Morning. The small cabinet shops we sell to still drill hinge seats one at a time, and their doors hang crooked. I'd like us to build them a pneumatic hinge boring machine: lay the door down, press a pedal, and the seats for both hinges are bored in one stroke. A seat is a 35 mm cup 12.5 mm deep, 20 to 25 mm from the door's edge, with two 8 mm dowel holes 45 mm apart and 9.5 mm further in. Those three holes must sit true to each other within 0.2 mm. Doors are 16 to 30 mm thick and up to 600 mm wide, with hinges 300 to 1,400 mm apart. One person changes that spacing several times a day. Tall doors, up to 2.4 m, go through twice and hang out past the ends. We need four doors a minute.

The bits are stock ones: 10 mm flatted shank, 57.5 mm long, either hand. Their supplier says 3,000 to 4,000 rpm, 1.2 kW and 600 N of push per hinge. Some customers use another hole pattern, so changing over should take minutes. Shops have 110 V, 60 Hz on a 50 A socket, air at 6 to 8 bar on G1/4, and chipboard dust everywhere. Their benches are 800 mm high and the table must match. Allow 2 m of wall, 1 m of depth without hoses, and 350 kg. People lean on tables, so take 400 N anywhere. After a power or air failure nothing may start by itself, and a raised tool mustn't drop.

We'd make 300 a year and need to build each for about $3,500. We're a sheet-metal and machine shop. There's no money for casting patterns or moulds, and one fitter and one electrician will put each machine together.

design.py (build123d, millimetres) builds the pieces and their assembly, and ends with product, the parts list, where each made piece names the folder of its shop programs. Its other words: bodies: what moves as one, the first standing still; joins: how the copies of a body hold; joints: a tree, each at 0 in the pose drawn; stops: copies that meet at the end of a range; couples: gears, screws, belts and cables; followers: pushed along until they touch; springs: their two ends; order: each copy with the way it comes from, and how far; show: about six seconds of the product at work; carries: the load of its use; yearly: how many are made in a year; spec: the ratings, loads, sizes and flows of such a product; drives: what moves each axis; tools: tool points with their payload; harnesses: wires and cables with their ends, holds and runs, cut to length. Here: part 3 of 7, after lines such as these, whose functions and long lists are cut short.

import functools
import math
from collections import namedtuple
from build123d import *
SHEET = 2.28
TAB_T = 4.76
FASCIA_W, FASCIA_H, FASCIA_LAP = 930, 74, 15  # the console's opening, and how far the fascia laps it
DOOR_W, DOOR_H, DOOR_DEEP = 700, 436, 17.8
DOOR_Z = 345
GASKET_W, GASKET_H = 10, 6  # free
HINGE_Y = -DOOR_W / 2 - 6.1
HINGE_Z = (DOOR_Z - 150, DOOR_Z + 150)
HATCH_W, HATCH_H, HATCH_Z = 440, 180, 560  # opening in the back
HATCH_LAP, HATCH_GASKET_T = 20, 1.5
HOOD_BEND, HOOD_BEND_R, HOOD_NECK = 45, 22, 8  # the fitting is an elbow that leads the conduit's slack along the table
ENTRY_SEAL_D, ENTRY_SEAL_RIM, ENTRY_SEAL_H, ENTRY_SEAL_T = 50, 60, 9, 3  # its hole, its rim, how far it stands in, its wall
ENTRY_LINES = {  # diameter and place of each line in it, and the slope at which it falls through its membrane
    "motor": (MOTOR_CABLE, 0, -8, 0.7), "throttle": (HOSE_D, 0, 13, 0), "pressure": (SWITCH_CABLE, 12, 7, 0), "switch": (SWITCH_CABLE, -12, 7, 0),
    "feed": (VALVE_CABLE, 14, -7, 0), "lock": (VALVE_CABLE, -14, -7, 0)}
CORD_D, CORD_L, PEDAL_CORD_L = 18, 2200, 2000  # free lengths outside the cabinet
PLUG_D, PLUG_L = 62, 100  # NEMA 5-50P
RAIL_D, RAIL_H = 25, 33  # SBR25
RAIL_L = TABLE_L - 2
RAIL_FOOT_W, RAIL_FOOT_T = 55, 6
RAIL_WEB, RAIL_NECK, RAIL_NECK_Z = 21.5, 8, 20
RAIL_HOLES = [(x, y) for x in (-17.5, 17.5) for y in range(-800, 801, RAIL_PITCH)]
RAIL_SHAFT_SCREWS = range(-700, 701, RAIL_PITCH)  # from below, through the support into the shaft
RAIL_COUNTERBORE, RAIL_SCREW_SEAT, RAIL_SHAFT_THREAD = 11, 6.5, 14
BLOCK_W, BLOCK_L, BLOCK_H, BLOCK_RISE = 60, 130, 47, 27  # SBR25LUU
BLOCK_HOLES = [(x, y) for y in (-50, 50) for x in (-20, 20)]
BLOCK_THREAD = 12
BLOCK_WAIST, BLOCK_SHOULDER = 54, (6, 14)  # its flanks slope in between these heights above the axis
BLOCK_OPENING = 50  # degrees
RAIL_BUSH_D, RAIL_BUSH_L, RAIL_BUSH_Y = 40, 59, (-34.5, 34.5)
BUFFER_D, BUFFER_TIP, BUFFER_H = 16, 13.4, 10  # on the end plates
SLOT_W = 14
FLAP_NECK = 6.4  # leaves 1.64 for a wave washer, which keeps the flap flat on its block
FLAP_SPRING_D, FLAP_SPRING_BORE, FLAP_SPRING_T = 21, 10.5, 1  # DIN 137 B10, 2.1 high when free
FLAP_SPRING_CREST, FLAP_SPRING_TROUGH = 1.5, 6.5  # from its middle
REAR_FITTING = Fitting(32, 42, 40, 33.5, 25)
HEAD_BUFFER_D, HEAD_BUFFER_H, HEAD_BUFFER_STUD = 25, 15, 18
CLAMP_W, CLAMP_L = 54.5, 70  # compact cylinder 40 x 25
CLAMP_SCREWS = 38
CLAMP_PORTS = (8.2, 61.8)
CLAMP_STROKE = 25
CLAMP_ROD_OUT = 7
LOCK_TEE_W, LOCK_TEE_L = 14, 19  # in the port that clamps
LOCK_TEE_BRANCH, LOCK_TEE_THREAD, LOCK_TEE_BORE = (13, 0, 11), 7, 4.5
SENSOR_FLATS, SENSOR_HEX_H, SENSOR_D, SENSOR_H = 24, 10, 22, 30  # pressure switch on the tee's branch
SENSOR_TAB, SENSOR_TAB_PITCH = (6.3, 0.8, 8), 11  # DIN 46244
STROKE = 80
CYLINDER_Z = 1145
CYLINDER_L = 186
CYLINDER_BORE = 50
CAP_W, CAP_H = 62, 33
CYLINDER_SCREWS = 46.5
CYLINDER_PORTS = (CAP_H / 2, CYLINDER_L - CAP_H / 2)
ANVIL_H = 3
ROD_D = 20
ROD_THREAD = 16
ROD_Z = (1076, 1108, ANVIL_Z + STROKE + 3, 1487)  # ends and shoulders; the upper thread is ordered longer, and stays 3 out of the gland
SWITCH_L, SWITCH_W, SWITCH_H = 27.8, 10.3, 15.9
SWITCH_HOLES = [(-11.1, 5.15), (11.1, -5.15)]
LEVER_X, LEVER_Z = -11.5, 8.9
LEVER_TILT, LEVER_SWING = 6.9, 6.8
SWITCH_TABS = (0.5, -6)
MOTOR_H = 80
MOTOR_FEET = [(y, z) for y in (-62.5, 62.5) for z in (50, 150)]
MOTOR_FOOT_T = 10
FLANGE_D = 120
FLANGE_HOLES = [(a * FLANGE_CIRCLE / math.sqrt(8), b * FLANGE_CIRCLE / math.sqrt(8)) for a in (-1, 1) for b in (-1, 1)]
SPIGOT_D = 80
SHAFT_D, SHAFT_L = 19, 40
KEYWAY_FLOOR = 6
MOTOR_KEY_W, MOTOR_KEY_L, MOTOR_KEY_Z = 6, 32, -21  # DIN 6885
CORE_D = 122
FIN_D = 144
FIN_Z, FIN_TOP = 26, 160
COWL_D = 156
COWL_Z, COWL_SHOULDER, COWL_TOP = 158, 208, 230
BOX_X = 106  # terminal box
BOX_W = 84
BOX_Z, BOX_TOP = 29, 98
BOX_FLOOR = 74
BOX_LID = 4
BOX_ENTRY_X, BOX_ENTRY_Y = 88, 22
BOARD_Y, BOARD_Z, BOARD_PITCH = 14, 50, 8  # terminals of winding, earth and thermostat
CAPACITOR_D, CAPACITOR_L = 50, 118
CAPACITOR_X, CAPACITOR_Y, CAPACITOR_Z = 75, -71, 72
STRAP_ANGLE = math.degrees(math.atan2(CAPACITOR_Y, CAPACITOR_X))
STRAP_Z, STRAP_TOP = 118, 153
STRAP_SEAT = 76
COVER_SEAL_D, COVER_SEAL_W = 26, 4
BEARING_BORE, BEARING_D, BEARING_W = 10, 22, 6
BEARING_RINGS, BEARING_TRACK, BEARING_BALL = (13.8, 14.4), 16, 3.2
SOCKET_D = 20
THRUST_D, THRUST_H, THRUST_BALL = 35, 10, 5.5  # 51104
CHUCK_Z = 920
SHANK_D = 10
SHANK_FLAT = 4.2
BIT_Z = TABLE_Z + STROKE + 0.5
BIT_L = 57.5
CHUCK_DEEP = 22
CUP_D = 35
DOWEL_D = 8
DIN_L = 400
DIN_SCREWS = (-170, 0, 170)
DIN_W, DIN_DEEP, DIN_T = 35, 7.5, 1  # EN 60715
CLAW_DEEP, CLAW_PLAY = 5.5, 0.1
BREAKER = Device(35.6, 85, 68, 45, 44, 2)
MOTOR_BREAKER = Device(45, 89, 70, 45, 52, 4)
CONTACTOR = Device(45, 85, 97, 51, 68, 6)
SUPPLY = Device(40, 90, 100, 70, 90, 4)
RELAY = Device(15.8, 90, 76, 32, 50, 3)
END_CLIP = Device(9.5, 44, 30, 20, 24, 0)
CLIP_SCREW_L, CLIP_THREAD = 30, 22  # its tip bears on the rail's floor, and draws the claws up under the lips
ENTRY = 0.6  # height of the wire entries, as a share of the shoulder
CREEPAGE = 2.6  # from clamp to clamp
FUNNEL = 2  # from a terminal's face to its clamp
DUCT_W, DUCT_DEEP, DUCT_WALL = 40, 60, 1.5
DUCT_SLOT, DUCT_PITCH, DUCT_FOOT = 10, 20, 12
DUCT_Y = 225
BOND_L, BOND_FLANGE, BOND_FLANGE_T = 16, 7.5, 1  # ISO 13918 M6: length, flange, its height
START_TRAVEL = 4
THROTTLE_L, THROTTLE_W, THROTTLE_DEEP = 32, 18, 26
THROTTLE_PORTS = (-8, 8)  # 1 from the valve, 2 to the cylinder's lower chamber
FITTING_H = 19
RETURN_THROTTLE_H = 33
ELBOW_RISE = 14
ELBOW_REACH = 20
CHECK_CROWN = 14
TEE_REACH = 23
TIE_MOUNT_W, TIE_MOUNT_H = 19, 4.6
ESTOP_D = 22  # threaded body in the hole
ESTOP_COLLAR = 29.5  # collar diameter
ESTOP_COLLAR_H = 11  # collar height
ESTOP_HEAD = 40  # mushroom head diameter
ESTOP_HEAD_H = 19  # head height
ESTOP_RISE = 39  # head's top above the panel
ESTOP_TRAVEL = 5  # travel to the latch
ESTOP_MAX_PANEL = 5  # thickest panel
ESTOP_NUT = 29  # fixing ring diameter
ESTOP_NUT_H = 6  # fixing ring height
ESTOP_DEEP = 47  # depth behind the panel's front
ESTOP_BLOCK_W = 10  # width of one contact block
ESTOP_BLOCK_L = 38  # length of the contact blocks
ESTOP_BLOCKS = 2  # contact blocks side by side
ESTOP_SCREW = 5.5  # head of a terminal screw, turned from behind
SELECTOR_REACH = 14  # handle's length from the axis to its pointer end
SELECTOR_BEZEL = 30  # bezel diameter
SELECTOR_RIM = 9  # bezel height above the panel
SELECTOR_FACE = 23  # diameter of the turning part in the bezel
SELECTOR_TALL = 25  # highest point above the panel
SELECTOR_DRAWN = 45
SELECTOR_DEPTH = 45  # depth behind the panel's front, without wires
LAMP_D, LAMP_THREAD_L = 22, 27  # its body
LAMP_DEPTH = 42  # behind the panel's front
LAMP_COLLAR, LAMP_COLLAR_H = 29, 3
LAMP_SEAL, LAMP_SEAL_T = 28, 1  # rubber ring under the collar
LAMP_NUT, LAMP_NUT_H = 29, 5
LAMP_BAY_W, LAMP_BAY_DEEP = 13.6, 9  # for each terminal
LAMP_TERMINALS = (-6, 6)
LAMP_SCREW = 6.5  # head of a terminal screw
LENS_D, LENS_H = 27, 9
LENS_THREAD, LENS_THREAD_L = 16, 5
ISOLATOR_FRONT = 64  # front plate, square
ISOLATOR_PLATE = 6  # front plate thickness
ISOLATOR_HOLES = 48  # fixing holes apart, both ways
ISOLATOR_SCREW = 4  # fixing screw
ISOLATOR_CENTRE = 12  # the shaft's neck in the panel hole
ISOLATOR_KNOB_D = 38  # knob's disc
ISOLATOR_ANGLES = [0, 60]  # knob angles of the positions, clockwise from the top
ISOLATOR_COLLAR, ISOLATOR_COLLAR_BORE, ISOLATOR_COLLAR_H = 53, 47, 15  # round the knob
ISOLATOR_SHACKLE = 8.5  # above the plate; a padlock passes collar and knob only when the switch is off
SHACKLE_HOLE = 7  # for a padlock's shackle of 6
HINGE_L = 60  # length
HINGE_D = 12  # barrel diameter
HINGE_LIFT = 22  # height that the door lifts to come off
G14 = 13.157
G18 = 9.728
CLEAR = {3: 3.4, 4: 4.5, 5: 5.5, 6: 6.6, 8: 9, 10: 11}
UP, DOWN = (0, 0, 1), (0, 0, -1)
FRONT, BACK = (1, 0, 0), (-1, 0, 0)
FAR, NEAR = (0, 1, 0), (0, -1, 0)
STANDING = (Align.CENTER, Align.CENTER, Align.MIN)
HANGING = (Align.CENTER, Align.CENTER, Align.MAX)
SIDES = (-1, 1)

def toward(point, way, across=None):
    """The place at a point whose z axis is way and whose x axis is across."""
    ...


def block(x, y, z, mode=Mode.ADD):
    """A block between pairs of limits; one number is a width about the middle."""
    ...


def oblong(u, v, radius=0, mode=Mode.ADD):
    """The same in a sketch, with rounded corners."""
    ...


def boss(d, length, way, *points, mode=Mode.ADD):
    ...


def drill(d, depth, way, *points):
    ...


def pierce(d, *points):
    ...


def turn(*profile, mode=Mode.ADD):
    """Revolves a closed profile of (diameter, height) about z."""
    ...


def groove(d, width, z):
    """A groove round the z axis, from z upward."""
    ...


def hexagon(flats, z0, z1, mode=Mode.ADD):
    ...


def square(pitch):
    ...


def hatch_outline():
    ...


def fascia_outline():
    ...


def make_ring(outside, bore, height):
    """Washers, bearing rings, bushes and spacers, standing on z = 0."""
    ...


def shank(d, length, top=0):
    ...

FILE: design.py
def make_set_screw(d, length):  # ISO 4026
    with BuildPart() as screw:
        shank(d, length)
        hexagon(d / 2, -0.4 * d, 0, Mode.SUBTRACT)
    return screw.part


def make_stud(d, length):
    with BuildPart() as stud:
        shank(d, length)
    return stud.part


def make_nut(d, flats, height):
    with BuildPart() as nut:
        hexagon(flats, 0, height)
        edge = min(0.06 * flats, 0.25 * height)
        turn((d, 0), (0.98 * flats, 0), (1.2 * flats, edge), (1.2 * flats, height - edge), (0.98 * flats, height), (d, height), mode=Mode.INTERSECT)
    return nut.part


def make_lock_nut():  # ISO 7040 M8
    with BuildPart() as nut:
        add(make_nut(8, 13, 6.8))
        turn((8, 6.8), (12.2, 6.8), (10.4, 9.2), (8, 9.2))
    return nut.part


def make_hex_bolt(length):  # ISO 4017 M8
    with BuildPart() as bolt:
        add(make_nut(0, 13, 5.3))
        shank(8, length)
    return bolt.part


def make_slot_nut(d, height):
    with BuildPart() as nut:
        block(SLOT_W - 1, 15, (0, height))
        fillet(nut.edges().filter_by(Axis.Y).group_by(Axis.Z)[-1], 3)
        drill(d, height, UP, (0, 0, 0))
    return nut.part


def make_dowel_pin(length):
    with BuildPart() as pin:
        boss(4, length, UP, (0, 0, 0))
        chamfer(pin.edges().filter_by(GeomType.CIRCLE), 0.4)
    return pin.part


def make_key(width, length):
    with BuildPart() as key:
        with BuildSketch(Plane.YZ):
            SlotOverall(length, width, rotation=90)
        extrude(amount=width)
    return key.part


def make_thrust_washer(bore):
    """Its back lies on z = 0."""
    with BuildPart() as washer:
        add(make_ring(THRUST_D, bore, (THRUST_H - 0.6 * THRUST_BALL) / 2))
        with Locations((0, 0, THRUST_H / 2 + 0.1)):
            Torus((SOCKET_D + THRUST_D) / 4, THRUST_BALL / 2 + 0.12, mode=Mode.SUBTRACT)
    return washer.part


def make_thrust_balls():
    track = (SOCKET_D + THRUST_D) / 2
    with BuildPart() as balls:
        add(Pos(Z=-1) * make_ring(track + THRUST_BALL + 1, track - THRUST_BALL - 1, 2))  # cage
        Torus(track / 2, THRUST_BALL / 2)
    return balls.part


def make_bearing_inner_ring():
    with BuildPart() as ring:
        add(make_ring(BEARING_RINGS[0], BEARING_BORE, BEARING_W))
        with Locations((0, 0, BEARING_W / 2)):
            Torus(BEARING_TRACK / 2, BEARING_BALL / 2)
    return ring.part


def make_bearing_outer_ring():  # with its shields
    with BuildPart() as ring:
        add(make_ring(BEARING_D, BEARING_RINGS[1], BEARING_W))
        with Locations((0, 0, BEARING_W / 2)):
            Torus(BEARING_TRACK / 2, BEARING_BALL / 2 + 0.05, mode=Mode.SUBTRACT)
    return ring.part


def make_circlip(outside, inside, t, lug_circle, lug):
    """A retaining ring in its groove, with a lug and a plier hole each side of the gap."""
    eyes = [(lug_circle / 2 * math.cos(a), lug_circle / 2 * math.sin(a)) for a in (s * 2.2 * lug / lug_circle for s in SIDES)]
    with BuildPart() as clip:
        with BuildSketch():
            Circle(outside / 2)
            Circle(inside / 2, mode=Mode.SUBTRACT)
            Polygon((0, 0), *[(3 * x, 3 * y) for x, y in eyes], align=None, mode=Mode.SUBTRACT)
            with Locations(*eyes):
                Circle(lug / 2)
                Circle(lug / 4, mode=Mode.SUBTRACT)
        extrude(amount=t)
    return clip.part


def make_shaft_seal(d, outside):
    with BuildPart() as seal:
        turn((d + 1.5, 0), (outside, 0), (outside, 6.5), (outside - 1, 7), (outside - 3, 7), (outside - 3, 2), (d + 4, 2), (d + 4, 6), (d + 1, 6), (d, 5.2), (d, 4.2), (d + 1.5, 2))
    return seal.part


def make_cover_seal():
    d, outside, w = SOCKET_D, COVER_SEAL_D, COVER_SEAL_W
    with BuildPart() as seal:
        turn((d + 1.5, 0), (outside, 0), (outside, w - 0.5), (outside - 0.6, w), (outside - 2, w), (outside - 2, 1.5), (d + 3, 1.5), (d + 1, w - 0.5), (d, w - 0.8), (d, w - 1.6))
    return seal.part


def make_flap_spring():  # as squeezed between flap and bush
    wave = FLAP_NECK - TAB_T - FLAP_SPRING_T
    half = [(FLAP_SPRING_CREST, wave), (FLAP_SPRING_TROUGH, 0), (FLAP_SPRING_D, 0)]
    underside = [(-x, z) for x, z in half[::-1]] + half
    with BuildPart() as washer:
        with BuildSketch(Plane.XZ):
            Polygon(*underside, *[(x, z + FLAP_SPRING_T) for x, z in underside[::-1]], align=None)
        extrude(amount=FLAP_SPRING_D, both=True)
        Cylinder(FLAP_SPRING_D / 2, FLAP_NECK, mode=Mode.INTERSECT)
        Cylinder(FLAP_SPRING_BORE / 2, FLAP_NECK, mode=Mode.SUBTRACT)
    return washer.part


def make_grommet(hole, bore, wall):
    with BuildPart() as grommet:
        turn((bore, -1.5), (hole, -1.5), (hole + 2, 0), (hole, 0), (hole, wall), (hole + 3, wall), (hole + 3, wall + 1.5), (bore, wall + 1.5))
    return grommet.part


def make_door_gasket():  # the door's rim presses on its middle
    with BuildPart() as gasket:
        with BuildSketch(Plane.YZ):
            Rectangle(*[side - SHEET + GASKET_W for side in (DOOR_W, DOOR_H)])
            Rectangle(*[side - SHEET - GASKET_W for side in (DOOR_W, DOOR_H)], mode=Mode.SUBTRACT)
            with Locations(*[(HINGE_Y, z - DOOR_Z + HINGE_LIFT / 2) for z in HINGE_Z]):  # trimmed beside the hinges
                Rectangle(HINGE_D + 0.2, HINGE_L + HINGE_LIFT + 10, mode=Mode.SUBTRACT)
        extrude(amount=GASKET_H)
    return gasket.part


def make_rear_gasket():  # as squeezed
    with BuildPart() as gasket:
        with BuildSketch(Plane.YZ):
            hatch_outline()
            Rectangle(HATCH_W, HATCH_H, mode=Mode.SUBTRACT)
        extrude(amount=HATCH_GASKET_T)
    return gasket.part


def make_fascia_gasket():  # as squeezed
    with BuildPart() as gasket:
        with BuildSketch():
            fascia_outline()
            Rectangle(FASCIA_W, FASCIA_H, mode=Mode.SUBTRACT)
        extrude(amount=HATCH_GASKET_T)
    return gasket.part


def in_membrane(line, side=1):
    """The place at which a line passes the entry seal."""
    _, u, v, slope = ENTRY_LINES[line]
    return toward((side * u, v, SHEET + ENTRY_SEAL_H - ENTRY_SEAL_T / 2), (0, -slope, 1))


def make_entry_seal():  # it snaps into the back from inside; each line is pushed through a membrane of its own, drawn as stretched
    inner, top = ENTRY_SEAL_D - 4, SHEET + ENTRY_SEAL_H
    with BuildPart() as seal:
        turn((inner, -1.5), (ENTRY_SEAL_D, -1.5), (ENTRY_SEAL_D + 2, 0), (ENTRY_SEAL_D, 0), (ENTRY_SEAL_D, SHEET), (ENTRY_SEAL_RIM, SHEET),
             (ENTRY_SEAL_RIM - 2, top), (0, top), (0, top - ENTRY_SEAL_T), (inner, top - ENTRY_SEAL_T))
        for line, (d, *_) in ENTRY_LINES.items():
            with Locations(in_membrane(line)):
                Cylinder(d / 2, 2 * d, mode=Mode.SUBTRACT)
    return seal.part


def make_grease_nipple():  # DIN 71412 A, M6
    with BuildPart() as nipple:
        hexagon(7, 0, 3)
        shank(6, 5.5)
        turn((0, 3), (6, 3), (4.9, 4.4), (4.9, 5.8), (6.5, 6.8), (6.5, 7.9), (3.2, 10.5), (0, 10.5))
        drill(2.5, 8.5, UP, (0, 0, -5.5))
    return nipple.part


def make_star_knob():
    with BuildPart() as knob:
        with BuildSketch(Plane.XY.offset(11)) as star:
            Circle(16)
            with PolarLocations(18, 7):
                Circle(4.8, mode=Mode.SUBTRACT)
            fillet(star.vertices(), 2)
        extrude(amount=10)
        chamfer(knob.faces().sort_by(Axis.Z)[-1].edges(), 1)
        boss(17, 11, UP, (0, 0, 0))
        shank(6, 30)
    return knob.part


# Rails and blocks


def make_rail_shaft():
    with BuildPart() as shaft:
        boss(RAIL_D, RAIL_L, FAR, (0, -RAIL_L / 2, 0))
        chamfer(shaft.edges().filter_by(GeomType.CIRCLE), 1)
        drill(6, RAIL_SHAFT_THREAD, UP, *[(0, y, -RAIL_D / 2) for y in RAIL_SHAFT_SCREWS])
    return shaft.part


def make_rail_support():
    half = [(RAIL_FOOT_W / 2, 0), (RAIL_FOOT_W / 2, RAIL_FOOT_T), (RAIL_WEB / 2, RAIL_FOOT_T), (RAIL_NECK / 2, RAIL_NECK_Z), (RAIL_NECK / 2, RAIL_H)]
    with BuildPart() as support:
        with BuildSketch(Plane.XZ):
            Polygon(*half, *[(-x, z) for x, z in half[::-1]], align=None)
            pierce(RAIL_D, (0, RAIL_H))
        extrude(amount=RAIL_L / 2, both=True)
        drill(CLEAR[6], RAIL_FOOT_T, UP, *[(x, y, 0) for x, y in RAIL_HOLES])
        for d, depth in ((CLEAR[6], RAIL_H), (RAIL_COUNTERBORE, RAIL_SCREW_SEAT)):
            drill(d, depth, UP, *[(0, y, 0) for y in RAIL_SHAFT_SCREWS])
    return support.part


def open_below():
    """The gap by which a block passes the rail's support."""
    with BuildSketch(Plane.XZ, mode=Mode.PRIVATE) as gap:
        Polygon((0, 0), *[(s * BLOCK_H * math.tan(math.radians(BLOCK_OPENING / 2)), -BLOCK_H) for s in SIDES], align=None)
    extrude(gap.sketch, amount=BLOCK_L, both=True, mode=Mode.SUBTRACT)


def make_rail_block():
    flank = [(BLOCK_WAIST / 2, BLOCK_RISE - BLOCK_H), (BLOCK_WAIST / 2, BLOCK_SHOULDER[0]), (BLOCK_W / 2, BLOCK_SHOULDER[1]), (BLOCK_W / 2, BLOCK_RISE)]
    with BuildPart() as housing:
        with BuildSketch(Plane.XZ):
            Polygon(*flank, *[(-x, z) for x, z in flank[::-1]], align=None)
        extrude(amount=BLOCK_L / 2, both=True)
        for s in SIDES:
            block((s * 7, s * 14), BLOCK_L, (BLOCK_RISE - 1, BLOCK_RISE), Mode.SUBTRACT)
        drill(RAIL_BUSH_D, BLOCK_L, FAR, (0, -BLOCK_L / 2, 0))
        open_below()
        drill(6, BLOCK_THREAD, DOWN, *[(x, y, BLOCK_RISE) for x, y in BLOCK_HOLES])
        drill(6, BLOCK_W / 2, BACK, *[(0, y, 0) for y in RAIL_BUSH_Y])
    return housing.part


def make_rail_bush():
    with BuildPart() as bush:
        boss(RAIL_BUSH_D, RAIL_BUSH_L, FAR, (0, -RAIL_BUSH_L / 2, 0))
        drill(RAIL_D + 0.04, RAIL_BUSH_L, FAR, (0, -RAIL_BUSH_L / 2, 0))
        open_below()
    return bush.part


def make_end_buffer():
    with BuildPart() as buffer:
        turn((0, -BUFFER_H), (BUFFER_TIP, -BUFFER_H), (BUFFER_D, 0), (0, 0))
    return buffer.part


def make_head_buffer():
    with BuildPart() as buffer:
        boss(HEAD_BUFFER_D, HEAD_BUFFER_H, UP, (0, 0, 0))
        fillet(buffer.edges().sort_by(Axis.Z)[-1], 2)
        shank(6, HEAD_BUFFER_STUD)
    return buffer.part


# Cylinders and air parts


def make_feed_cylinder():
    with BuildPart() as cylinder:
        for z in (0, CYLINDER_L - CAP_H):
            with BuildSketch(Plane.XY.offset(z)):
                RectangleRounded(CAP_W, CAP_W, 6)
            extrude(amount=CAP_H)
        boss(CYLINDER_BORE + 5, CYLINDER_L, UP, (0, 0, 0))
        boss(6, CYLINDER_L - 2 * CAP_H, UP, *[(x, y, CAP_H) for x, y in square(CYLINDER_SCREWS)])  # tie rods
        boss(40, 26, DOWN, (0, 0, 0))
        boss(46, ANVIL_H, UP, (0, 0, CYLINDER_L))
        drill(CYLINDER_BORE, CYLINDER_L - 2 * CAP_H, UP, (0, 0, CAP_H))
        drill(ROD_D + 0.1, 2 * CYLINDER_L, UP, (0, 0, -CAP_H))
        drill(8, 16, UP, *[(x, y, 0) for x, y in square(CYLINDER_SCREWS)])
        drill(8, 16, DOWN, *[(x, y, CYLINDER_L) for x, y in square(CYLINDER_SCREWS)])
        drill(G14, 10, NEAR, *[(0, CAP_W / 2, z) for z in CYLINDER_PORTS])
        drill(5, 16, NEAR, *[(0, CAP_W / 2, z) for z in CYLINDER_PORTS])
        drill(4, CYLINDER_PORTS[1] - CYLINDER_PORTS[0], UP, (0, 18, CYLINDER_PORTS[0]))  # ways to the two chambers
    return cylinder.part

def make_feed_rod():
    end, low, high, top = (z - CYLINDER_Z for z in ROD_Z)
    piston, crown = CYLINDER_BORE - 0.1, CYLINDER_L - CAP_H
    with BuildPart() as rod:
        turn((0, end), (ROD_THREAD - 2, end), (ROD_THREAD, end + 1), (ROD_THREAD, low), (ROD_D, low), (ROD_D, CAP_H + STROKE), (piston, CAP_H + STROKE), (piston, crown),
             (ROD_D, crown), (ROD_D, high), (ROD_THREAD, high), (ROD_THREAD, top - 1.5), (ROD_THREAD - 3, top), (0, top))
    return rod.part


def make_lock_cylinder():  # ISO 21287, rod downward
    with BuildPart() as cylinder:
        with BuildSketch():
            RectangleRounded(CLAMP_W, CLAMP_W, 6)
        extrude(amount=CLAMP_L)
        drill(40, CLAMP_STROKE + 15, UP, (0, 0, 15))
        drill(12.1, 15, UP, (0, 0, 0))
        drill(6, 12, UP, *[(x, y, 0) for x, y in square(CLAMP_SCREWS)])
        drill(G18, 7, FAR, *[(0, -CLAMP_W / 2, z) for z in CLAMP_PORTS])
    return cylinder.part


def make_lock_rod():
    piston = 15 + CLAMP_STROKE
    with BuildPart() as rod:
        turn((0, -CLAMP_ROD_OUT), (12, -CLAMP_ROD_OUT), (12, piston), (39.9, piston), (39.9, piston + 15), (0, piston + 15))
        drill(8, 14, UP, (0, 0, -CLAMP_ROD_OUT))
    return rod.part


def make_push_fitting(thread, tube=6, height=FITTING_H):
    with BuildPart() as fitting:
        hexagon(round(thread + 3), 0, 5.5)
        turn((0, -6), (thread, -6), (thread, 0), (tube + 6, 0), (tube + 6, height), (0, height))
        groove(tube + 3, 1.5, height - 2.5)  # under the release ring
        drill(tube, 17, DOWN, (0, 0, height))
        drill(tube - 1.5, height, UP, (0, 0, -6))
    return fitting.part


def make_return_throttle():
    """Meters the air that leaves the cylinder's upper chamber, so that the head rises gently."""
    with BuildPart() as valve:
        add(make_push_fitting(G14, 6, RETURN_THROTTLE_H))
        for d, start, length in ((9, 3, 11), (4, 14, 5), (8, 19, 5)):  # housing, needle and its head
            boss(d, length, NEAR, (0, -start, 11))
    return valve.part


def make_push_elbow(thread, crown=None, branch=False):
    """The 6 tube leaves along x; crown is the way of a 4 tube above it, a branch or the pilot of a check valve."""
    rise = CHECK_CROWN if crown else 0
    with BuildPart() as elbow:
        hexagon(round(thread + 3), 0, 5)
        boss(thread, 6, DOWN, (0, 0, 0))
        boss(13.6, ELBOW_RISE + 7 + rise, UP, (0, 0, 0))
        boss(12, ELBOW_REACH, FRONT, (0, 0, ELBOW_RISE))
        if crown:
            boss(9, ELBOW_REACH, crown, (0, 0, ELBOW_RISE + rise))
            drill(4, ELBOW_REACH, crown, Vector(0, 0, ELBOW_RISE + rise) + Vector(crown) * (0 if branch else 8))
        drill(6, 17, BACK, (ELBOW_REACH, 0, ELBOW_RISE))
        drill(3.5, ELBOW_REACH, FRONT, (0, 0, ELBOW_RISE))
        drill(4.5, ELBOW_RISE + 9 + rise * branch, UP, (0, 0, -6))
    return elbow.part


def make_check_valve():
    """The button on its crown lets the head sink when the air is shut off."""
    with BuildPart() as valve:
        add(make_push_elbow(G14, FAR))
        boss(7, 3, UP, (0, 0, ELBOW_RISE + 7 + CHECK_CROWN))
    return valve.part


def make_push_tee(*ways):
    """G1/4 to one or two 8 tubes."""
    with BuildPart() as tee:
        hexagon(round(G14 + 3), 0, 5)
        boss(G14, 6, DOWN, (0, 0, 0))
        boss(15.5, ELBOW_RISE + 8, UP, (0, 0, 0))
        for out in ways:
            boss(14, TEE_REACH, out, (0, 0, ELBOW_RISE))
        for out in ways:
            drill(5, TEE_REACH, out, (0, 0, ELBOW_RISE))
            drill(8, TEE_REACH, out, (5 * out[0], 0, ELBOW_RISE))
        drill(6, ELBOW_RISE + 10, UP, (0, 0, -6))
    return tee.part


def make_lock_tee():
    with BuildPart() as tee:
        block(LOCK_TEE_W, LOCK_TEE_W, (0, LOCK_TEE_L))
        boss(G18, 6, DOWN, (0, 0, 0))
        boss(LOCK_TEE_W - 0.5, LOCK_TEE_BRANCH[0], BACK, LOCK_TEE_BRANCH)
        for inward, mouth, through in ((DOWN, (0, 0, LOCK_TEE_L), LOCK_TEE_L + 6), (BACK, LOCK_TEE_BRANCH, LOCK_TEE_BRANCH[0])):
            drill(G18, LOCK_TEE_THREAD, inward, mouth)
            drill(LOCK_TEE_BORE, through, inward, mouth)
    return tee.part


def make_pressure_switch():
    with BuildPart() as switch:
        hexagon(SENSOR_FLATS, 0, SENSOR_HEX_H)
        boss(SENSOR_D, SENSOR_H, UP, (0, 0, 0))
        boss(G18, 6, DOWN, (0, 0, 0))
        drill(2, SENSOR_HEX_H, UP, (0, 0, -6))  # to the diaphragm
        with Locations(*[(s * SENSOR_TAB_PITCH / 2, 0, SENSOR_H) for s in SIDES]):
            Box(*SENSOR_TAB, align=STANDING)
    return switch.part


def make_silencer():
    with BuildPart() as silencer:
        hexagon(12, 0, 4)
        turn((0, -6), (G18, -6), (G18, 0), (11, 0), (11, 4), (9, 5.5), (0, 5.5))
    return silencer.part


def make_throttle():
    """One-way flow control for a panel, with both push-in ports at its back. Air passes freely along the arrow, from 1 to 2, and is metered on its way back."""
    ports = [(x, 0, -THROTTLE_DEEP) for x in THROTTLE_PORTS]
    with BuildPart() as valve:
        block(THROTTLE_L, THROTTLE_W, (6 - THROTTLE_DEEP, -SHEET))
        fillet(valve.edges().filter_by(Axis.Z), 6)
        boss(12, SHEET + 7, UP, (0, 0, -SHEET))
        boss(12, 6, UP, *ports)
        drill(6.1, 15, DOWN, (0, 0, 7))
        drill(6, 16, UP, *ports)
        drill(4, THROTTLE_DEEP - 4, UP, *ports)
        drill(3, 2 * THROTTLE_PORTS[1], FRONT, (THROTTLE_PORTS[0], 0, -6))  # past the needle
        with BuildSketch(Plane.XZ.offset(THROTTLE_W / 2), Plane.XZ.offset(-THROTTLE_W / 2)), Locations((0, -THROTTLE_DEEP / 2)):
            Polygon((-7, -0.8), (2, -0.8), (2, -3), (7, 0), (2, 3), (2, 0.8), (-7, 0.8), align=None)
        extrude(amount=0.4, both=True, mode=Mode.SUBTRACT)
    return valve.part


def make_throttle_knob():
    with BuildPart() as knob:
        turn((0, -8), (6, -8), (6, 9), (11.5, 9), (11.5, 21), (9.5, 22), (0, 22))
        with Locations((0, 0, 16)), PolarLocations(6, 12):
            Cylinder(0.7, 14, mode=Mode.SUBTRACT)
    return knob.part


# Motor


def make_motor():
    """Single-phase motor, IEC 80 with feet and B14 flange; the flange lies on z = 0, the feet face -x."""
    with BuildPart() as motor:
        turn((0, -3), (SPIGOT_D, -3), (SPIGOT_D, 0), (FLANGE_D, 0), (FLANGE_D + 2, 14), (128, 15), (130, FIN_Z), (CORE_D, FIN_Z), (CORE_D, 176), (90, 186), (0, 186))
        with Locations(*[Rot(0, 0, a) * Pos(CORE_D / 2 - 1, 0, FIN_Z) for a in range(-135, 136, 9)]):
            Box((FIN_D - CORE_D) / 2 + 1, 2.6, FIN_TOP - FIN_Z, align=(Align.MIN, Align.CENTER, Align.MIN))
        with Locations((0, 0, 14)), PolarLocations(65, 4, 45):
            Cylinder(7.5, FIN_Z - 14, align=STANDING)  # ears of the end shield
        with Locations((0, 0, COWL_Z + 6)), PolarLocations(COWL_D / 2 - 10.05, 3):
            Box(18, 5, 8)  # lugs for the cowl
        with Locations(Rot(0, 0, STRAP_ANGLE)):
            block((CORE_D / 2 - 1, STRAP_SEAT), 10, (STRAP_Z, STRAP_TOP))
        for s in SIDES:
            block((-MOTOR_H, MOTOR_FOOT_T - MOTOR_H), (s * 36, s * 77), (FIN_Z, FIN_TOP + 2))
            block((-MOTOR_H, -40), (s * 36, s * 44), (FIN_Z, COWL_Z - 2))
        drill(10, MOTOR_FOOT_T, FRONT, *[(-MOTOR_H, y, z) for y, z in MOTOR_FEET])
        with BuildSketch(Plane.YZ.offset(42)):  # terminal box
            oblong(BOX_W, (BOX_Z, BOX_TOP), 6)
        extrude(amount=BOX_X - BOX_LID - 42)
        with BuildSketch(Plane.YZ.offset(BOX_FLOOR)):
            oblong(BOX_W - 8, (BOX_Z + 4, BOX_TOP - 8), 6)
        extrude(amount=BOX_X, mode=Mode.SUBTRACT)
        block((BOX_FLOOR, BOX_ENTRY_X + 6), BOX_W - 14, (BOARD_Z - 12, BOARD_Z))
        drill(4.5, 8, DOWN, *[(BOX_ENTRY_X, BOARD_Y + BOARD_PITCH * k, BOARD_Z) for k in range(-2, 3)])
        drill(20, 9, DOWN, (BOX_ENTRY_X, BOX_ENTRY_Y, BOX_TOP))
        drill(6, 12, UP, *[(x, y, 0) for x, y in FLANGE_HOLES])
        drill(20.1, 200, UP, (0, 0, -3))
        drill(68.6, 92, UP, (0, 0, 47))  # stator bore
    return motor.part


def make_motor_rotor():
    with BuildPart() as rotor:
        turn((0, -SHAFT_L), (SHAFT_D - 2, -SHAFT_L), (SHAFT_D - 0.02, 1 - SHAFT_L), (SHAFT_D - 0.02, 0), (20, 0), (20, 47.1), (68, 47.1), (68, 138.9), (20, 138.9),
             (20, 190), (120, 190), (120, 192), (30, 192), (30, 214), (0, 214))
        with Locations((0, 0, 202)), PolarLocations(36, 8):
            Box(46, 2, 22)  # fan blades
        with BuildSketch(Plane.YZ.offset(KEYWAY_FLOOR)):
            with Locations((0, MOTOR_KEY_Z)):
                SlotOverall(MOTOR_KEY_L, MOTOR_KEY_W, rotation=90)
        extrude(amount=MOTOR_KEY_W, mode=Mode.SUBTRACT)
    return rotor.part


def make_motor_cowl():
    with BuildPart() as cowl:
        turn((0, COWL_Z), (COWL_D, COWL_Z), (COWL_D, COWL_SHOULDER), (COWL_D - 30, COWL_TOP), (0, COWL_TOP))
        fillet(cowl.edges().filter_by(GeomType.CIRCLE).sort_by(Axis.Z)[1:], 6)
        turn((0, COWL_Z), (COWL_D - 2, COWL_Z), (COWL_D - 2, COWL_SHOULDER - 0.5), (COWL_D - 32, COWL_TOP - 1.2), (0, COWL_TOP - 1.2), mode=Mode.SUBTRACT)
        with Locations(*[(x, y, COWL_TOP) for x in range(-50, 51, 10) for y in range(-50, 51, 10) if 15 < math.hypot(x, y) < 52]):
            Box(7.5, 7.5, 4, mode=Mode.SUBTRACT)  # air inlet
        with Locations(*[Rot(0, 0, a) * toward((COWL_D / 2 - 0.5, 0, COWL_Z + 6), FRONT) for a in (0, 120, 240)]):
            Cone(4, 2.8, 3, align=STANDING)  # screw heads
            with Locations((0, 0, 3)):
                Box(4, 0.9, 2, mode=Mode.SUBTRACT)
                Box(0.9, 4, 2, mode=Mode.SUBTRACT)
    return cowl.part


def make_terminal_lid():
    with BuildPart() as lid:
        with BuildSketch(Plane.YZ.offset(BOX_X - BOX_LID)):
            oblong(BOX_W, (BOX_Z, BOX_TOP), 6)
        extrude(amount=BOX_LID)
        chamfer(lid.faces().sort_by(Axis.X)[-1].edges(), 2)
        boss(6, 1.5, FRONT, *[(BOX_X, s * (BOX_W / 2 - 7), z) for s in SIDES for z in (BOX_Z + 7, BOX_TOP - 7)])  # screw heads
    return lid.part


def make_capacitor():
    with BuildPart() as can:
        boss(CAPACITOR_D, CAPACITOR_L, UP, (0, 0, 0))
        fillet(can.edges().filter_by(GeomType.CIRCLE), 2)
    return can.part


def make_capacitor_strap():
    seat = STRAP_SEAT - math.hypot(CAPACITOR_X, CAPACITOR_Y)
    with BuildPart() as strap:
        with BuildSketch():
            Circle(CAPACITOR_D / 2 + 0.8)
            oblong((seat, seat + 5), 16)
            Circle(CAPACITOR_D / 2, mode=Mode.SUBTRACT)
        extrude(amount=STRAP_TOP - STRAP_Z)
    return strap.part


# Bits


def bit_shank(neck, d):
    """A body of diameter d from neck up, the flatted 10 shank, and its length screw."""
    mouth = CHUCK_Z - BIT_Z
    turn((0, neck), (d, neck), (d, mouth - 3), (SHANK_D - 0.03, mouth - 1), (SHANK_D - 0.03, BIT_L), (5, BIT_L), (5, mouth + CHUCK_DEEP), (0, mouth + CHUCK_DEEP))
    block((SHANK_FLAT, SHANK_D), SHANK_D, (mouth + 1, BIT_L), Mode.SUBTRACT)


def make_cup_bit():
    """Right-handed, with two bevelled cutting lips, two spurs and a centre point."""
    with BuildPart() as bit:
        turn((0, 0), (3.5, 2), (CUP_D - 3, 2), (CUP_D, 0.8), (CUP_D, 10), (0, 10))
        for angle in (0, 180):
            with BuildSketch(Plane.YZ.rotated((0, 0, angle)).offset(2.5)):
                Polygon((-3, 0), (-3, 2), (1, 11), (-CUP_D, 11), (-CUP_D, 0), align=None)  # chip gullet and rake face
            extrude(amount=CUP_D, mode=Mode.SUBTRACT)
            with BuildSketch(Plane.YZ.rotated((0, 0, angle)).offset(2.5)):
                Polygon((-3, 2), (CUP_D / 2, 2), (CUP_D / 2, 6), align=None)  # relief behind the lip
            extrude(amount=12, mode=Mode.SUBTRACT)
            with Locations(Rot(0, 0, angle)):
                block((-2.5, 14.5), (6, CUP_D), (0, 2.5), Mode.SUBTRACT)  # the spur ends behind the lip
        bit_shank(10, 14)
    return bit.part


def make_dowel_bit():
    """Left-handed, with two flutes, spurs and a centre point."""
    fluted = 24
    with BuildPart() as bit:
        turn((0, 0), (2, 2), (DOWEL_D - 2, 2), (DOWEL_D, 0.8), (DOWEL_D, fluted + 3), (0, fluted + 3))
        for s in SIDES:
            with BuildSketch(mode=Mode.PRIVATE) as flute:
                with Locations((s * 3.6, 0)):
                    Circle(2.3)
            add(Solid.extrude_linear_with_rotation(flute.face(), (0, 0, 0), (0, 0, fluted), -160), mode=Mode.SUBTRACT)
        bit_shank(fluted + 3, SHANK_D + 1)
    return bit.part


# Electrical parts


def make_conduit_fitting(thread, body, height, conduit, bore):
    """Push-in fitting for corrugated conduit; the panel's face is z = 0."""
    with BuildPart() as fitting:
        hexagon(body, 0, 6)
        turn((0, -9), (thread, -9), (thread, 0), (body - 1, 0), (body - 1, height - 1), (body - 3, height), (0, height))
        drill(conduit, height - 8, DOWN, (0, 0, height))
        drill(bore, height, UP, (0, 0, -9))
        for s in SIDES:
            block((s * (conduit / 2 + 1), s * body), body / 3, (height - 16, height - 7), Mode.SUBTRACT)  # release catches
    return fitting.part


def past_bend():
    """Where the hood fitting's socket starts."""
    return Pos(HOOD_BEND_R, 0, HOOD_NECK) * Rot(0, HOOD_BEND, 0) * Pos(-HOOD_BEND_R)


def make_hood_fitting():  # thread and hexagon turn under the elbow
    thread, body, height, conduit, bore = REAR_FITTING
    socket = height - HOOD_NECK
    with BuildPart() as elbow:
        hexagon(body, 0, 6)
        turn((0, -9), (thread, -9), (thread, 0), (body - 1, 0), (body - 1, HOOD_NECK), (0, HOOD_NECK))
        drill(bore, height, UP, (0, 0, -9))
        with BuildSketch(Plane.XY.offset(HOOD_NECK)):
            Circle((body - 1) / 2)
            Circle(bore / 2, mode=Mode.SUBTRACT)
        revolve(axis=Axis((HOOD_BEND_R, 0, HOOD_NECK), FAR), revolution_arc=HOOD_BEND)
        add(past_bend() * make_ring(body - 1, conduit, socket))
    return elbow.part


def make_gland(thread, flats, height, cable):
    with BuildPart() as gland:
        hexagon(flats, 0, 0.25 * height)
        hexagon(flats, 0.4 * height, 0.75 * height)
        turn((0, -9), (thread, -9), (thread, 0.75 * height), (flats - 1, 0.75 * height), (cable + 6, height), (0, height))
        drill(cable, 2 * height, DOWN, (0, 0, height))
    return gland.part


def make_tie_mount():
    """The bundle lies along x, the tie passes under the bridge."""
    with BuildPart() as mount:
        block(TIE_MOUNT_W, TIE_MOUNT_W, (0, 1.6))
        block(9, 7, (0, TIE_MOUNT_H))
        block(5, 7, (1.6, TIE_MOUNT_H - 1.2), Mode.SUBTRACT)
    return mount.part


def make_duct(length, screws, gaps=((), ()), joined=None):
    """Slotted wiring duct along x; fingers are broken out for the wires, and on one side for the side ducts."""
    with BuildPart() as duct:
        block(length, DUCT_W, (0, DUCT_DEEP))
        block(length, DUCT_W - 2 * DUCT_WALL, (DUCT_WALL, DUCT_DEEP), Mode.SUBTRACT)
        with Locations((0, 0, DUCT_FOOT)), GridLocations(DUCT_PITCH, 0, length // (2 * DUCT_PITCH) * 2 - 1, 1):
            Box(DUCT_SLOT, DUCT_W, DUCT_DEEP, align=STANDING, mode=Mode.SUBTRACT)
        for s, fingers in zip(SIDES, gaps):
            block(length, (s * (DUCT_W / 2 - 0.6), s * DUCT_W), (DUCT_DEEP - 4, DUCT_DEEP - 2), Mode.SUBTRACT)  # the cover catches here
            for x in fingers:
                block((x - DUCT_PITCH / 2, x + DUCT_PITCH / 2), (0, s * DUCT_W), (DUCT_FOOT, DUCT_DEEP), Mode.SUBTRACT)
            for x in (-DUCT_Y, DUCT_Y) if s == joined else ():
                block((x - DUCT_W / 2, x + DUCT_W / 2), (0, s * DUCT_W), (DUCT_WALL, DUCT_DEEP), Mode.SUBTRACT)
        drill(CLEAR[4], DUCT_WALL, UP, *[(x, 0, 0) for x in screws])
    return duct.part


def make_duct_cover(length):
    side = DUCT_W / 2
    half = [(side, DUCT_DEEP), (side, DUCT_DEEP - 2), (side - 0.5, DUCT_DEEP - 2.3), (side, DUCT_DEEP - 4), (side + 1, DUCT_DEEP - 4), (side + 1, DUCT_DEEP + DUCT_WALL)]
    with BuildPart() as cover:
        with BuildSketch(Plane.YZ):
            Polygon(*half, *[(-y, z) for y, z in half[::-1]], align=None)
        extrude(amount=length / 2, both=True)
    return cover.part


def make_bond_stud():
    with BuildPart() as stud:
        boss(BOND_FLANGE, BOND_FLANGE_T, UP, (0, 0, 0))
        boss(6, BOND_L, UP, (0, 0, 0))
    return stud.part


def make_mains_plug():
    """The cord enters at z = 0."""
    with BuildPart() as plug:
        turn((0, 0), (CORD_D + 14, 0), (CORD_D + 18, 22), (PLUG_D, 45), (PLUG_D, PLUG_L - 2), (PLUG_D - 4, PLUG_L), (0, PLUG_L))
        with Locations((0, -4, PLUG_L)), GridLocations(22.2, 0, 2, 1):
            Box(2.4, 11, 30, align=STANDING)  # blades
        boss(6.4, 33, UP, (0, 15, PLUG_L))  # earth pin
    return plug.part


def make_start_cap():
    with BuildPart() as cap:
        boss(SELECTOR_FACE, SELECTOR_RIM - START_TRAVEL - 1, UP, (0, 0, 2 + START_TRAVEL))
        fillet(cap.edges().sort_by(Axis.Z)[-1], 0.8)
    return cap.part


def make_microswitch():
    """V3 size, with its two tabs at the hinge's end."""
    with BuildPart() as switch:
        Box(SWITCH_L, SWITCH_W, SWITCH_H)
        fillet(switch.edges().filter_by(Axis.Y), 1)
        for s in SIDES:
            block((LEVER_X - 1.5, LEVER_X + 1.5), (s * 2.4, s * SWITCH_W / 2), (7, LEVER_Z + 1.4))
        drill(1.5, 8.2, FAR, (LEVER_X, -4.1, LEVER_Z))
        drill(3.1, SWITCH_W, FAR, *[(x, -SWITCH_W / 2, z) for x, z in SWITCH_HOLES])
        with Locations(*[(-SWITCH_L / 2 - 4, 0, z) for z in SWITCH_TABS]):
            Box(8, 4.8, 0.5)
    return switch.part


def make_switch_lever():
    with BuildPart() as lever:
        boss(1.4, 8, FAR, (0, -4, 0))
        with Locations(Rot(0, -LEVER_TILT, 0)):
            block((0, 25), 4.4, (0, 0.5))
            boss(4.8, 4, FAR, (24.5, -2, 2.6))  # roller
    return lever.part


def make_din_rail():
    half = [(13.5, 0), (13.5, DIN_DEEP - DIN_T), (DIN_W / 2, DIN_DEEP - DIN_T), (DIN_W / 2, DIN_DEEP), (13.5 - DIN_T, DIN_DEEP), (13.5 - DIN_T, DIN_T)]
    with BuildPart() as rail:
        with BuildSketch(Plane.YZ):
            Polygon(*half, *[(-y, z) for y, z in half[::-1]], align=None)
        extrude(amount=DIN_L / 2, both=True)
        drill(CLEAR[4], DIN_T, UP, *[(x, 0, 0) for x in DIN_SCREWS])
    return rail.part


def rail_case(d, play=CLAW_PLAY):
    """The case of a device whose claws grip the rail; the rail runs along x, and its face is z = 0."""
    block(d.width, d.height, (-CLAW_DEEP, d.shoulder))
    block(d.width - 0.4, d.nose, (d.shoulder, d.depth))
    block(d.width, DIN_W - 3, (-CLAW_DEEP, 0), Mode.SUBTRACT)
    block(d.width, DIN_W + play, (-DIN_T - play, 0), Mode.SUBTRACT)


def pole_places(d):
    return [d.width * ((k + 0.5) / d.poles - 0.5) for k in range(d.poles)]


def screw_places(d, z):
    return [(x, s * (d.height + d.nose) / 4, z) for x in pole_places(d) for s in SIDES]


def screw_size(d):
    return min(0.55 * d.width / d.poles, 6)


def slotted_heads(d, length, *points):
    """Screws or dials, from their slotted tops downward."""
    boss(d, length, DOWN, *points)
    with Locations(*points):
        Box(0.8, d + 0.2, 1.6, mode=Mode.SUBTRACT)


def wire_entries(d, depth):
    """A mouth above and below for each pole, and a well for its screw."""
    with Locations((0, 0, ENTRY * d.shoulder)), GridLocations(d.width / d.poles, d.height, d.poles, 2):
        Box(0.75 * min(d.width / d.poles, 12), 2 * depth, 7, mode=Mode.SUBTRACT)
    drill(screw_size(d) + 0.6, 8, DOWN, *screw_places(d, d.shoulder))


def rail_device(d):
    rail_case(d)
    wire_entries(d, 6)
    slotted_heads(screw_size(d), 5, *screw_places(d, d.shoulder - 3))


def make_breaker():
    with BuildPart() as breaker:
        rail_device(BREAKER)
        for x in pole_places(BREAKER):
            block((x - 5, x + 5), (-14, 8), (BREAKER.depth - 4, BREAKER.depth), Mode.SUBTRACT)
            block((x - 4, x + 4), (1, 6), (BREAKER.depth - 4, BREAKER.depth + 4))  # toggle
        block(BREAKER.width - 4, (1, 7), (BREAKER.depth + 4, BREAKER.depth + 9))  # the bar that couples both
    return breaker.part


def make_motor_breaker():
    face = MOTOR_BREAKER.depth
    with BuildPart() as breaker:
        rail_device(MOTOR_BREAKER)
        boss(26, 3, UP, (6, 3, face))
        block((3, 9), (-9, 15), (face + 3, face + 13))  # rotary handle
        slotted_heads(10, 1.5, (-14, -12, face + 1.5))  # current dial
    return breaker.part


def make_contactor():
    face = CONTACTOR.depth
    with BuildPart() as contactor:
        rail_device(CONTACTOR)
        block(22, 12, (face - 4, face), Mode.SUBTRACT)
        block(8, 8, (face - 4, face - 0.5))  # end of the contact carrier
        with Locations((0, 0, face)), GridLocations(30, 30, 2, 2):
            Box(6, 3, 4)  # catches for an auxiliary block
    return contactor.part


def make_power_supply():
    with BuildPart() as supply:
        rail_device(SUPPLY)
        with Locations((0, 0, 25)), GridLocations(5, SUPPLY.height, 7, 2):
            Box(2.5, 4, 34, mode=Mode.SUBTRACT)  # vents
        slotted_heads(5, 1, (10, 22, SUPPLY.depth + 1))  # voltage trimmer
        boss(3, 1, UP, (-10, 22, SUPPLY.depth))  # pilot light
    return supply.part


def make_relay():
    with BuildPart() as relay:
        rail_device(RELAY)
        block(8, (RELAY.nose / 2, RELAY.nose / 2 + 2), (RELAY.shoulder, RELAY.depth))  # retaining clip
        block(8, (0, RELAY.nose / 2 + 6), (RELAY.depth, RELAY.depth + 2))
        slotted_heads(10, 2, (0, -8, RELAY.depth + 2))  # sets the dwell
    return relay.part


def make_end_clip():
    with BuildPart() as clip:
        rail_case(END_CLIP, play=0)
        drill(6.5, END_CLIP.depth, UP, (0, 0, CLIP_THREAD))
        drill(3, CLIP_THREAD, UP, (0, 0, 0))
    return clip.part


def clamp_body(d, earthed, mode=Mode.ADD):
    """Two clamps on a current bar; an earth terminal's foot lies on the rail."""
    level, width = ENTRY * d.shoulder, d.width - CREEPAGE
    block(width, d.height - 2 * FUNNEL, (level - 5, level + 5), mode)
    if earthed:
        block(width, 8, (0, level), mode)
        block(width, DIN_W, (0, 2), mode)


def make_terminal(d, earthed=False):
    with BuildPart() as housing:
        rail_case(d)
        wire_entries(d, FUNNEL)
        clamp_body(d, earthed, Mode.SUBTRACT)
    return housing.part


def make_terminal_clamp(d, earthed=False):
    with BuildPart() as clamp:
        clamp_body(d, earthed)
        slotted_heads(screw_size(d), 5, *screw_places(d, d.shoulder - 3))
        with Locations((0, 0, ENTRY * d.shoulder)), GridLocations(0, d.height, 1, 2):
            Box(0.75 * (d.width - CREEPAGE), 24, 6.5, mode=Mode.SUBTRACT)
    return clamp.part


def make_emergency_stop_body():
    with BuildPart() as body:
        Cylinder(ESTOP_COLLAR / 2, ESTOP_COLLAR_H, align=STANDING)
        fillet(body.edges().group_by(Axis.Z)[-1], 1.2)
        Cylinder(ESTOP_D / 2, ESTOP_MAX_PANEL + ESTOP_NUT_H + 2, rotation=(180, 0, 0), align=STANDING)
        with Locations((0, 0, ESTOP_COLLAR_H)):
            Cylinder(0.41 * ESTOP_D + 0.15, 2 * ESTOP_TRAVEL + 2, mode=Mode.SUBTRACT)  # the head's stem slides here
    return body.part


def make_emergency_stop_head():
    with BuildPart() as head:
        with Locations((0, 0, ESTOP_RISE - ESTOP_HEAD_H / 2)):
            Cylinder(ESTOP_HEAD / 2, ESTOP_HEAD_H)
        fillet(head.edges().group_by(Axis.Z)[-1], 0.5 * ESTOP_HEAD_H)
        fillet(head.edges().group_by(Axis.Z)[0], 1.5)
        with Locations((0, 0, ESTOP_COLLAR_H - 0.8)):
            Cylinder(0.41 * ESTOP_D, ESTOP_RISE - ESTOP_COLLAR_H - 2, align=STANDING)
        with BuildSketch(Plane.XY.offset(ESTOP_RISE)):  # arrows that show the way to turn
            for a in (0, 120, 240):
                SlotArc(CenterArc((0, 0), 0.19 * ESTOP_HEAD, a, 60), 0.035 * ESTOP_HEAD)
            with PolarLocations(0.19 * ESTOP_HEAD, 3):
                RegularPolygon(0.07 * ESTOP_HEAD, 3, rotation=30)
        extrude(amount=-0.7, mode=Mode.SUBTRACT)
    return head.part


def make_emergency_stop_nut():
    with BuildPart() as nut:
        with Locations((0, 0, -SHEET - ESTOP_NUT_H / 2)):
            Cylinder(ESTOP_NUT / 2, ESTOP_NUT_H)
            with PolarLocations(ESTOP_NUT / 2, 12):
                Cylinder(0.05 * ESTOP_NUT, ESTOP_NUT_H, mode=Mode.SUBTRACT)
            Cylinder(ESTOP_D / 2, ESTOP_NUT_H, mode=Mode.SUBTRACT)
    return nut.part


def make_emergency_stop_contacts():
    top = -ESTOP_MAX_PANEL - ESTOP_NUT_H - 2
    with BuildPart() as contacts:
        with Locations((0, 0, top - 3)):
            Box(ESTOP_COLLAR, ESTOP_COLLAR, 6)  # coupling on the body's end
        fillet(contacts.edges().filter_by(Axis.Z), 2)
        with Locations((0, 0, (top - 6 - ESTOP_DEEP) / 2)):
            with GridLocations(ESTOP_BLOCK_W, 0, ESTOP_BLOCKS, 1):
                Box(ESTOP_BLOCK_W - 0.3, ESTOP_BLOCK_L, ESTOP_DEEP + top - 6)
        with GridLocations(ESTOP_BLOCK_W, ESTOP_BLOCK_L, ESTOP_BLOCKS, 2):
            with Locations((0, 0, 8 - ESTOP_DEEP)):
                Box(4.5, 12, 4.5, mode=Mode.SUBTRACT)  # the wire goes in at the block's end
        with GridLocations(ESTOP_BLOCK_W, ESTOP_BLOCK_L - 10, ESTOP_BLOCKS, 2):
            with Locations((0, 0, -ESTOP_DEEP)):
                Cylinder(ESTOP_SCREW / 2 + 0.5, 6, mode=Mode.SUBTRACT)
            with Locations((0, 0, 2.2 - ESTOP_DEEP)):
                Cylinder(ESTOP_SCREW / 2, 2.4)  # terminal screw, sunk
            with Locations((0, 0, 1 - ESTOP_DEEP)):
                Box(ESTOP_SCREW, 1, 1.6, mode=Mode.SUBTRACT)
    return contacts.part


def make_device_head():
    with BuildPart() as head:
        with Locations((0, 0, SELECTOR_RIM / 2)):
            Cylinder(SELECTOR_BEZEL / 2, SELECTOR_RIM)
        chamfer(head.edges().group_by(Axis.Z)[-1], 1.5)
        with Locations((0, 0, -8)):
            Cylinder(11, 16)  # M22 barrel through the panel
        with Locations((0, 11.5, -0.4 * SHEET)):
            Box(3, 2.4, 0.8 * SHEET)  # lug that sits in the hole's notch
        with Locations((0, 0, SELECTOR_RIM / 2 + 1)):
            Cylinder(SELECTOR_FACE / 2 + 0.15, SELECTOR_RIM - 2, mode=Mode.SUBTRACT)  # pocket for the turning part
        with Locations((0, 0, -9)):
            Cylinder(8, 14, mode=Mode.SUBTRACT)
        turn((21, -14.05), (23, -14.05), (23, -12.5), (21, -12.5), mode=Mode.SUBTRACT)  # groove for the carrier's catch
    return head.part


def make_device_nut():
    with BuildPart() as nut:
        with Locations((0, 0, -SHEET - 2.5)):
            Cylinder(14.3, 5)
            Cylinder(11, 5, mode=Mode.SUBTRACT)
            with PolarLocations(14.6, 12):
                Cylinder(1.2, 5, mode=Mode.SUBTRACT)  # grips for the ring spanner
    return nut.part


def make_selector_handle():
    with BuildPart() as handle:
        with Locations((0, 0, SELECTOR_RIM / 2 + 1.25)):
            Cylinder(SELECTOR_FACE / 2, SELECTOR_RIM - 1.5)
        with BuildSketch(Plane.XY.offset(SELECTOR_RIM + 0.3)):
            with Locations((0, (SELECTOR_REACH - 13) / 2)):
                RectangleRounded(8, SELECTOR_REACH + 13, 3.5)
        extrude(amount=SELECTOR_TALL - SELECTOR_RIM - 0.3, taper=3)
        fillet(handle.edges().group_by(Axis.Z)[-1], 0.8)
        with Locations((0, SELECTOR_REACH / 2 + 1, SELECTOR_TALL)):
            Box(1.6, SELECTOR_REACH - 5, 1, mode=Mode.SUBTRACT)  # pointer line
    return handle.part.rotate(Axis.Z, SELECTOR_DRAWN)


def contact_places(blocks):
    return [ESTOP_BLOCK_W * (k - (blocks - 1) / 2) for k in range(blocks)]


def make_device_block(blocks):
    deep, row = SELECTOR_DEPTH - 20, contact_places(blocks)
    with BuildPart() as carrier:
        with Locations((0, 0, -16)):
            Box(30, 34, 8)  # carrier, snapped onto the barrel
        drill(22.1, 4.6, DOWN, (0, 0, -12))
        turn((21.3, -14), (22.2, -14), (22.2, -12.6), (21.3, -13.6))  # catch
        with Locations(*[(u, 0, -20 - deep / 2) for u in row]):
            Box(9.8, 40, deep)
        with Locations(*[(u, 15 * s, -SELECTOR_DEPTH) for u in row for s in SIDES]):
            Cylinder(3.3, 8, mode=Mode.SUBTRACT)
            with Locations((0, 0, 3)):
                Cylinder(2.9, 2)  # terminal screws
            with Locations((0, 0, 2)):
                Box(5, 0.8, 1.2, mode=Mode.SUBTRACT)
        with Locations(*[(u, 20 * s, 8 - SELECTOR_DEPTH) for u in row for s in SIDES]):
            Box(5, 8, 4, mode=Mode.SUBTRACT)  # wire entries
    return carrier.part


def make_lamp():
    bay = LAMP_BAY_DEEP - LAMP_DEPTH
    with BuildPart() as body:
        boss(LAMP_D, LAMP_DEPTH, DOWN, (0, 0, 0))
        boss(LAMP_SEAL, LAMP_SEAL_T, UP, (0, 0, 0))
        boss(LAMP_COLLAR, LAMP_COLLAR_H - LAMP_SEAL_T, UP, (0, 0, LAMP_SEAL_T))
        for s in SIDES:
            block(LAMP_BAY_W, (s, s * LAMP_D), (-LAMP_DEPTH, bay), Mode.SUBTRACT)
        boss(LAMP_SCREW, 4, DOWN, *[(0, v, bay) for v in LAMP_TERMINALS])
        with Locations(*[(0, v, bay - 4) for v in LAMP_TERMINALS]):
            Box(0.8, LAMP_SCREW + 0.2, 2.4, mode=Mode.SUBTRACT)
        drill(LENS_THREAD, LENS_THREAD_L + 1, DOWN, (0, 0, LAMP_COLLAR_H))
    return body.part


def make_lamp_nut():
    with BuildPart() as nut:
        add(Pos(Z=-SHEET - LAMP_NUT_H) * make_ring(LAMP_NUT, LAMP_D, LAMP_NUT_H))
        with Locations((0, 0, -SHEET)), PolarLocations(LAMP_NUT / 2 + 0.5, 12):
            Cylinder(1.5, LAMP_NUT_H, align=HANGING, mode=Mode.SUBTRACT)  # finger grips
    return nut.part


def make_lamp_lens():
    with BuildPart() as lens:
        boss(LENS_D, LENS_H, UP, (0, 0, LAMP_COLLAR_H))
        fillet(lens.edges().sort_by(Axis.Z)[-1], 3.5)
        boss(LENS_THREAD, LENS_THREAD_L, DOWN, (0, 0, LAMP_COLLAR_H))
        drill(LENS_THREAD - 4, LENS_H + LENS_THREAD_L - 2, UP, (0, 0, LAMP_COLLAR_H - LENS_THREAD_L))
    return lens.part


def shackle_hole():
    drill(SHACKLE_HOLE, ISOLATOR_FRONT, FRONT, (-ISOLATOR_FRONT / 2, 0, ISOLATOR_PLATE + ISOLATOR_SHACKLE))


def make_isolator_plate():
    with BuildPart() as plate:
        with Locations((0, 0, ISOLATOR_PLATE / 2)):
            Box(ISOLATOR_FRONT, ISOLATOR_FRONT, ISOLATOR_PLATE)
        fillet(plate.edges().filter_by(Axis.Z), 3)
        fillet(plate.edges().group_by(Axis.Z)[-1], 1)
        with Locations((0, 0, ISOLATOR_PLATE)):
            Cylinder(ISOLATOR_KNOB_D / 2 + 0.5, 3, mode=Mode.SUBTRACT)  # the knob's seat
            for a in ISOLATOR_ANGLES:  # a mark for each position
                with Locations(Location((0, 0, 0), (0, 0, -a))):
                    with Locations((0, ISOLATOR_KNOB_D / 2 + 2.8, 0)):
                        Box(1, 3, 0.8, mode=Mode.SUBTRACT)
        Cylinder(ISOLATOR_CENTRE / 2 - 1, 4 * ISOLATOR_PLATE, mode=Mode.SUBTRACT)
        with GridLocations(ISOLATOR_HOLES, ISOLATOR_HOLES, 2, 2):
            Cylinder(ISOLATOR_SCREW / 2 + 0.1, 4 * ISOLATOR_PLATE, mode=Mode.SUBTRACT)
            with Locations((0, 0, ISOLATOR_PLATE)):
                Cylinder(ISOLATOR_SCREW + 0.1, 5, mode=Mode.SUBTRACT)
        add(Pos(Z=ISOLATOR_PLATE) * make_ring(ISOLATOR_COLLAR, ISOLATOR_COLLAR_BORE, ISOLATOR_COLLAR_H))
        shackle_hole()
    return plate.part
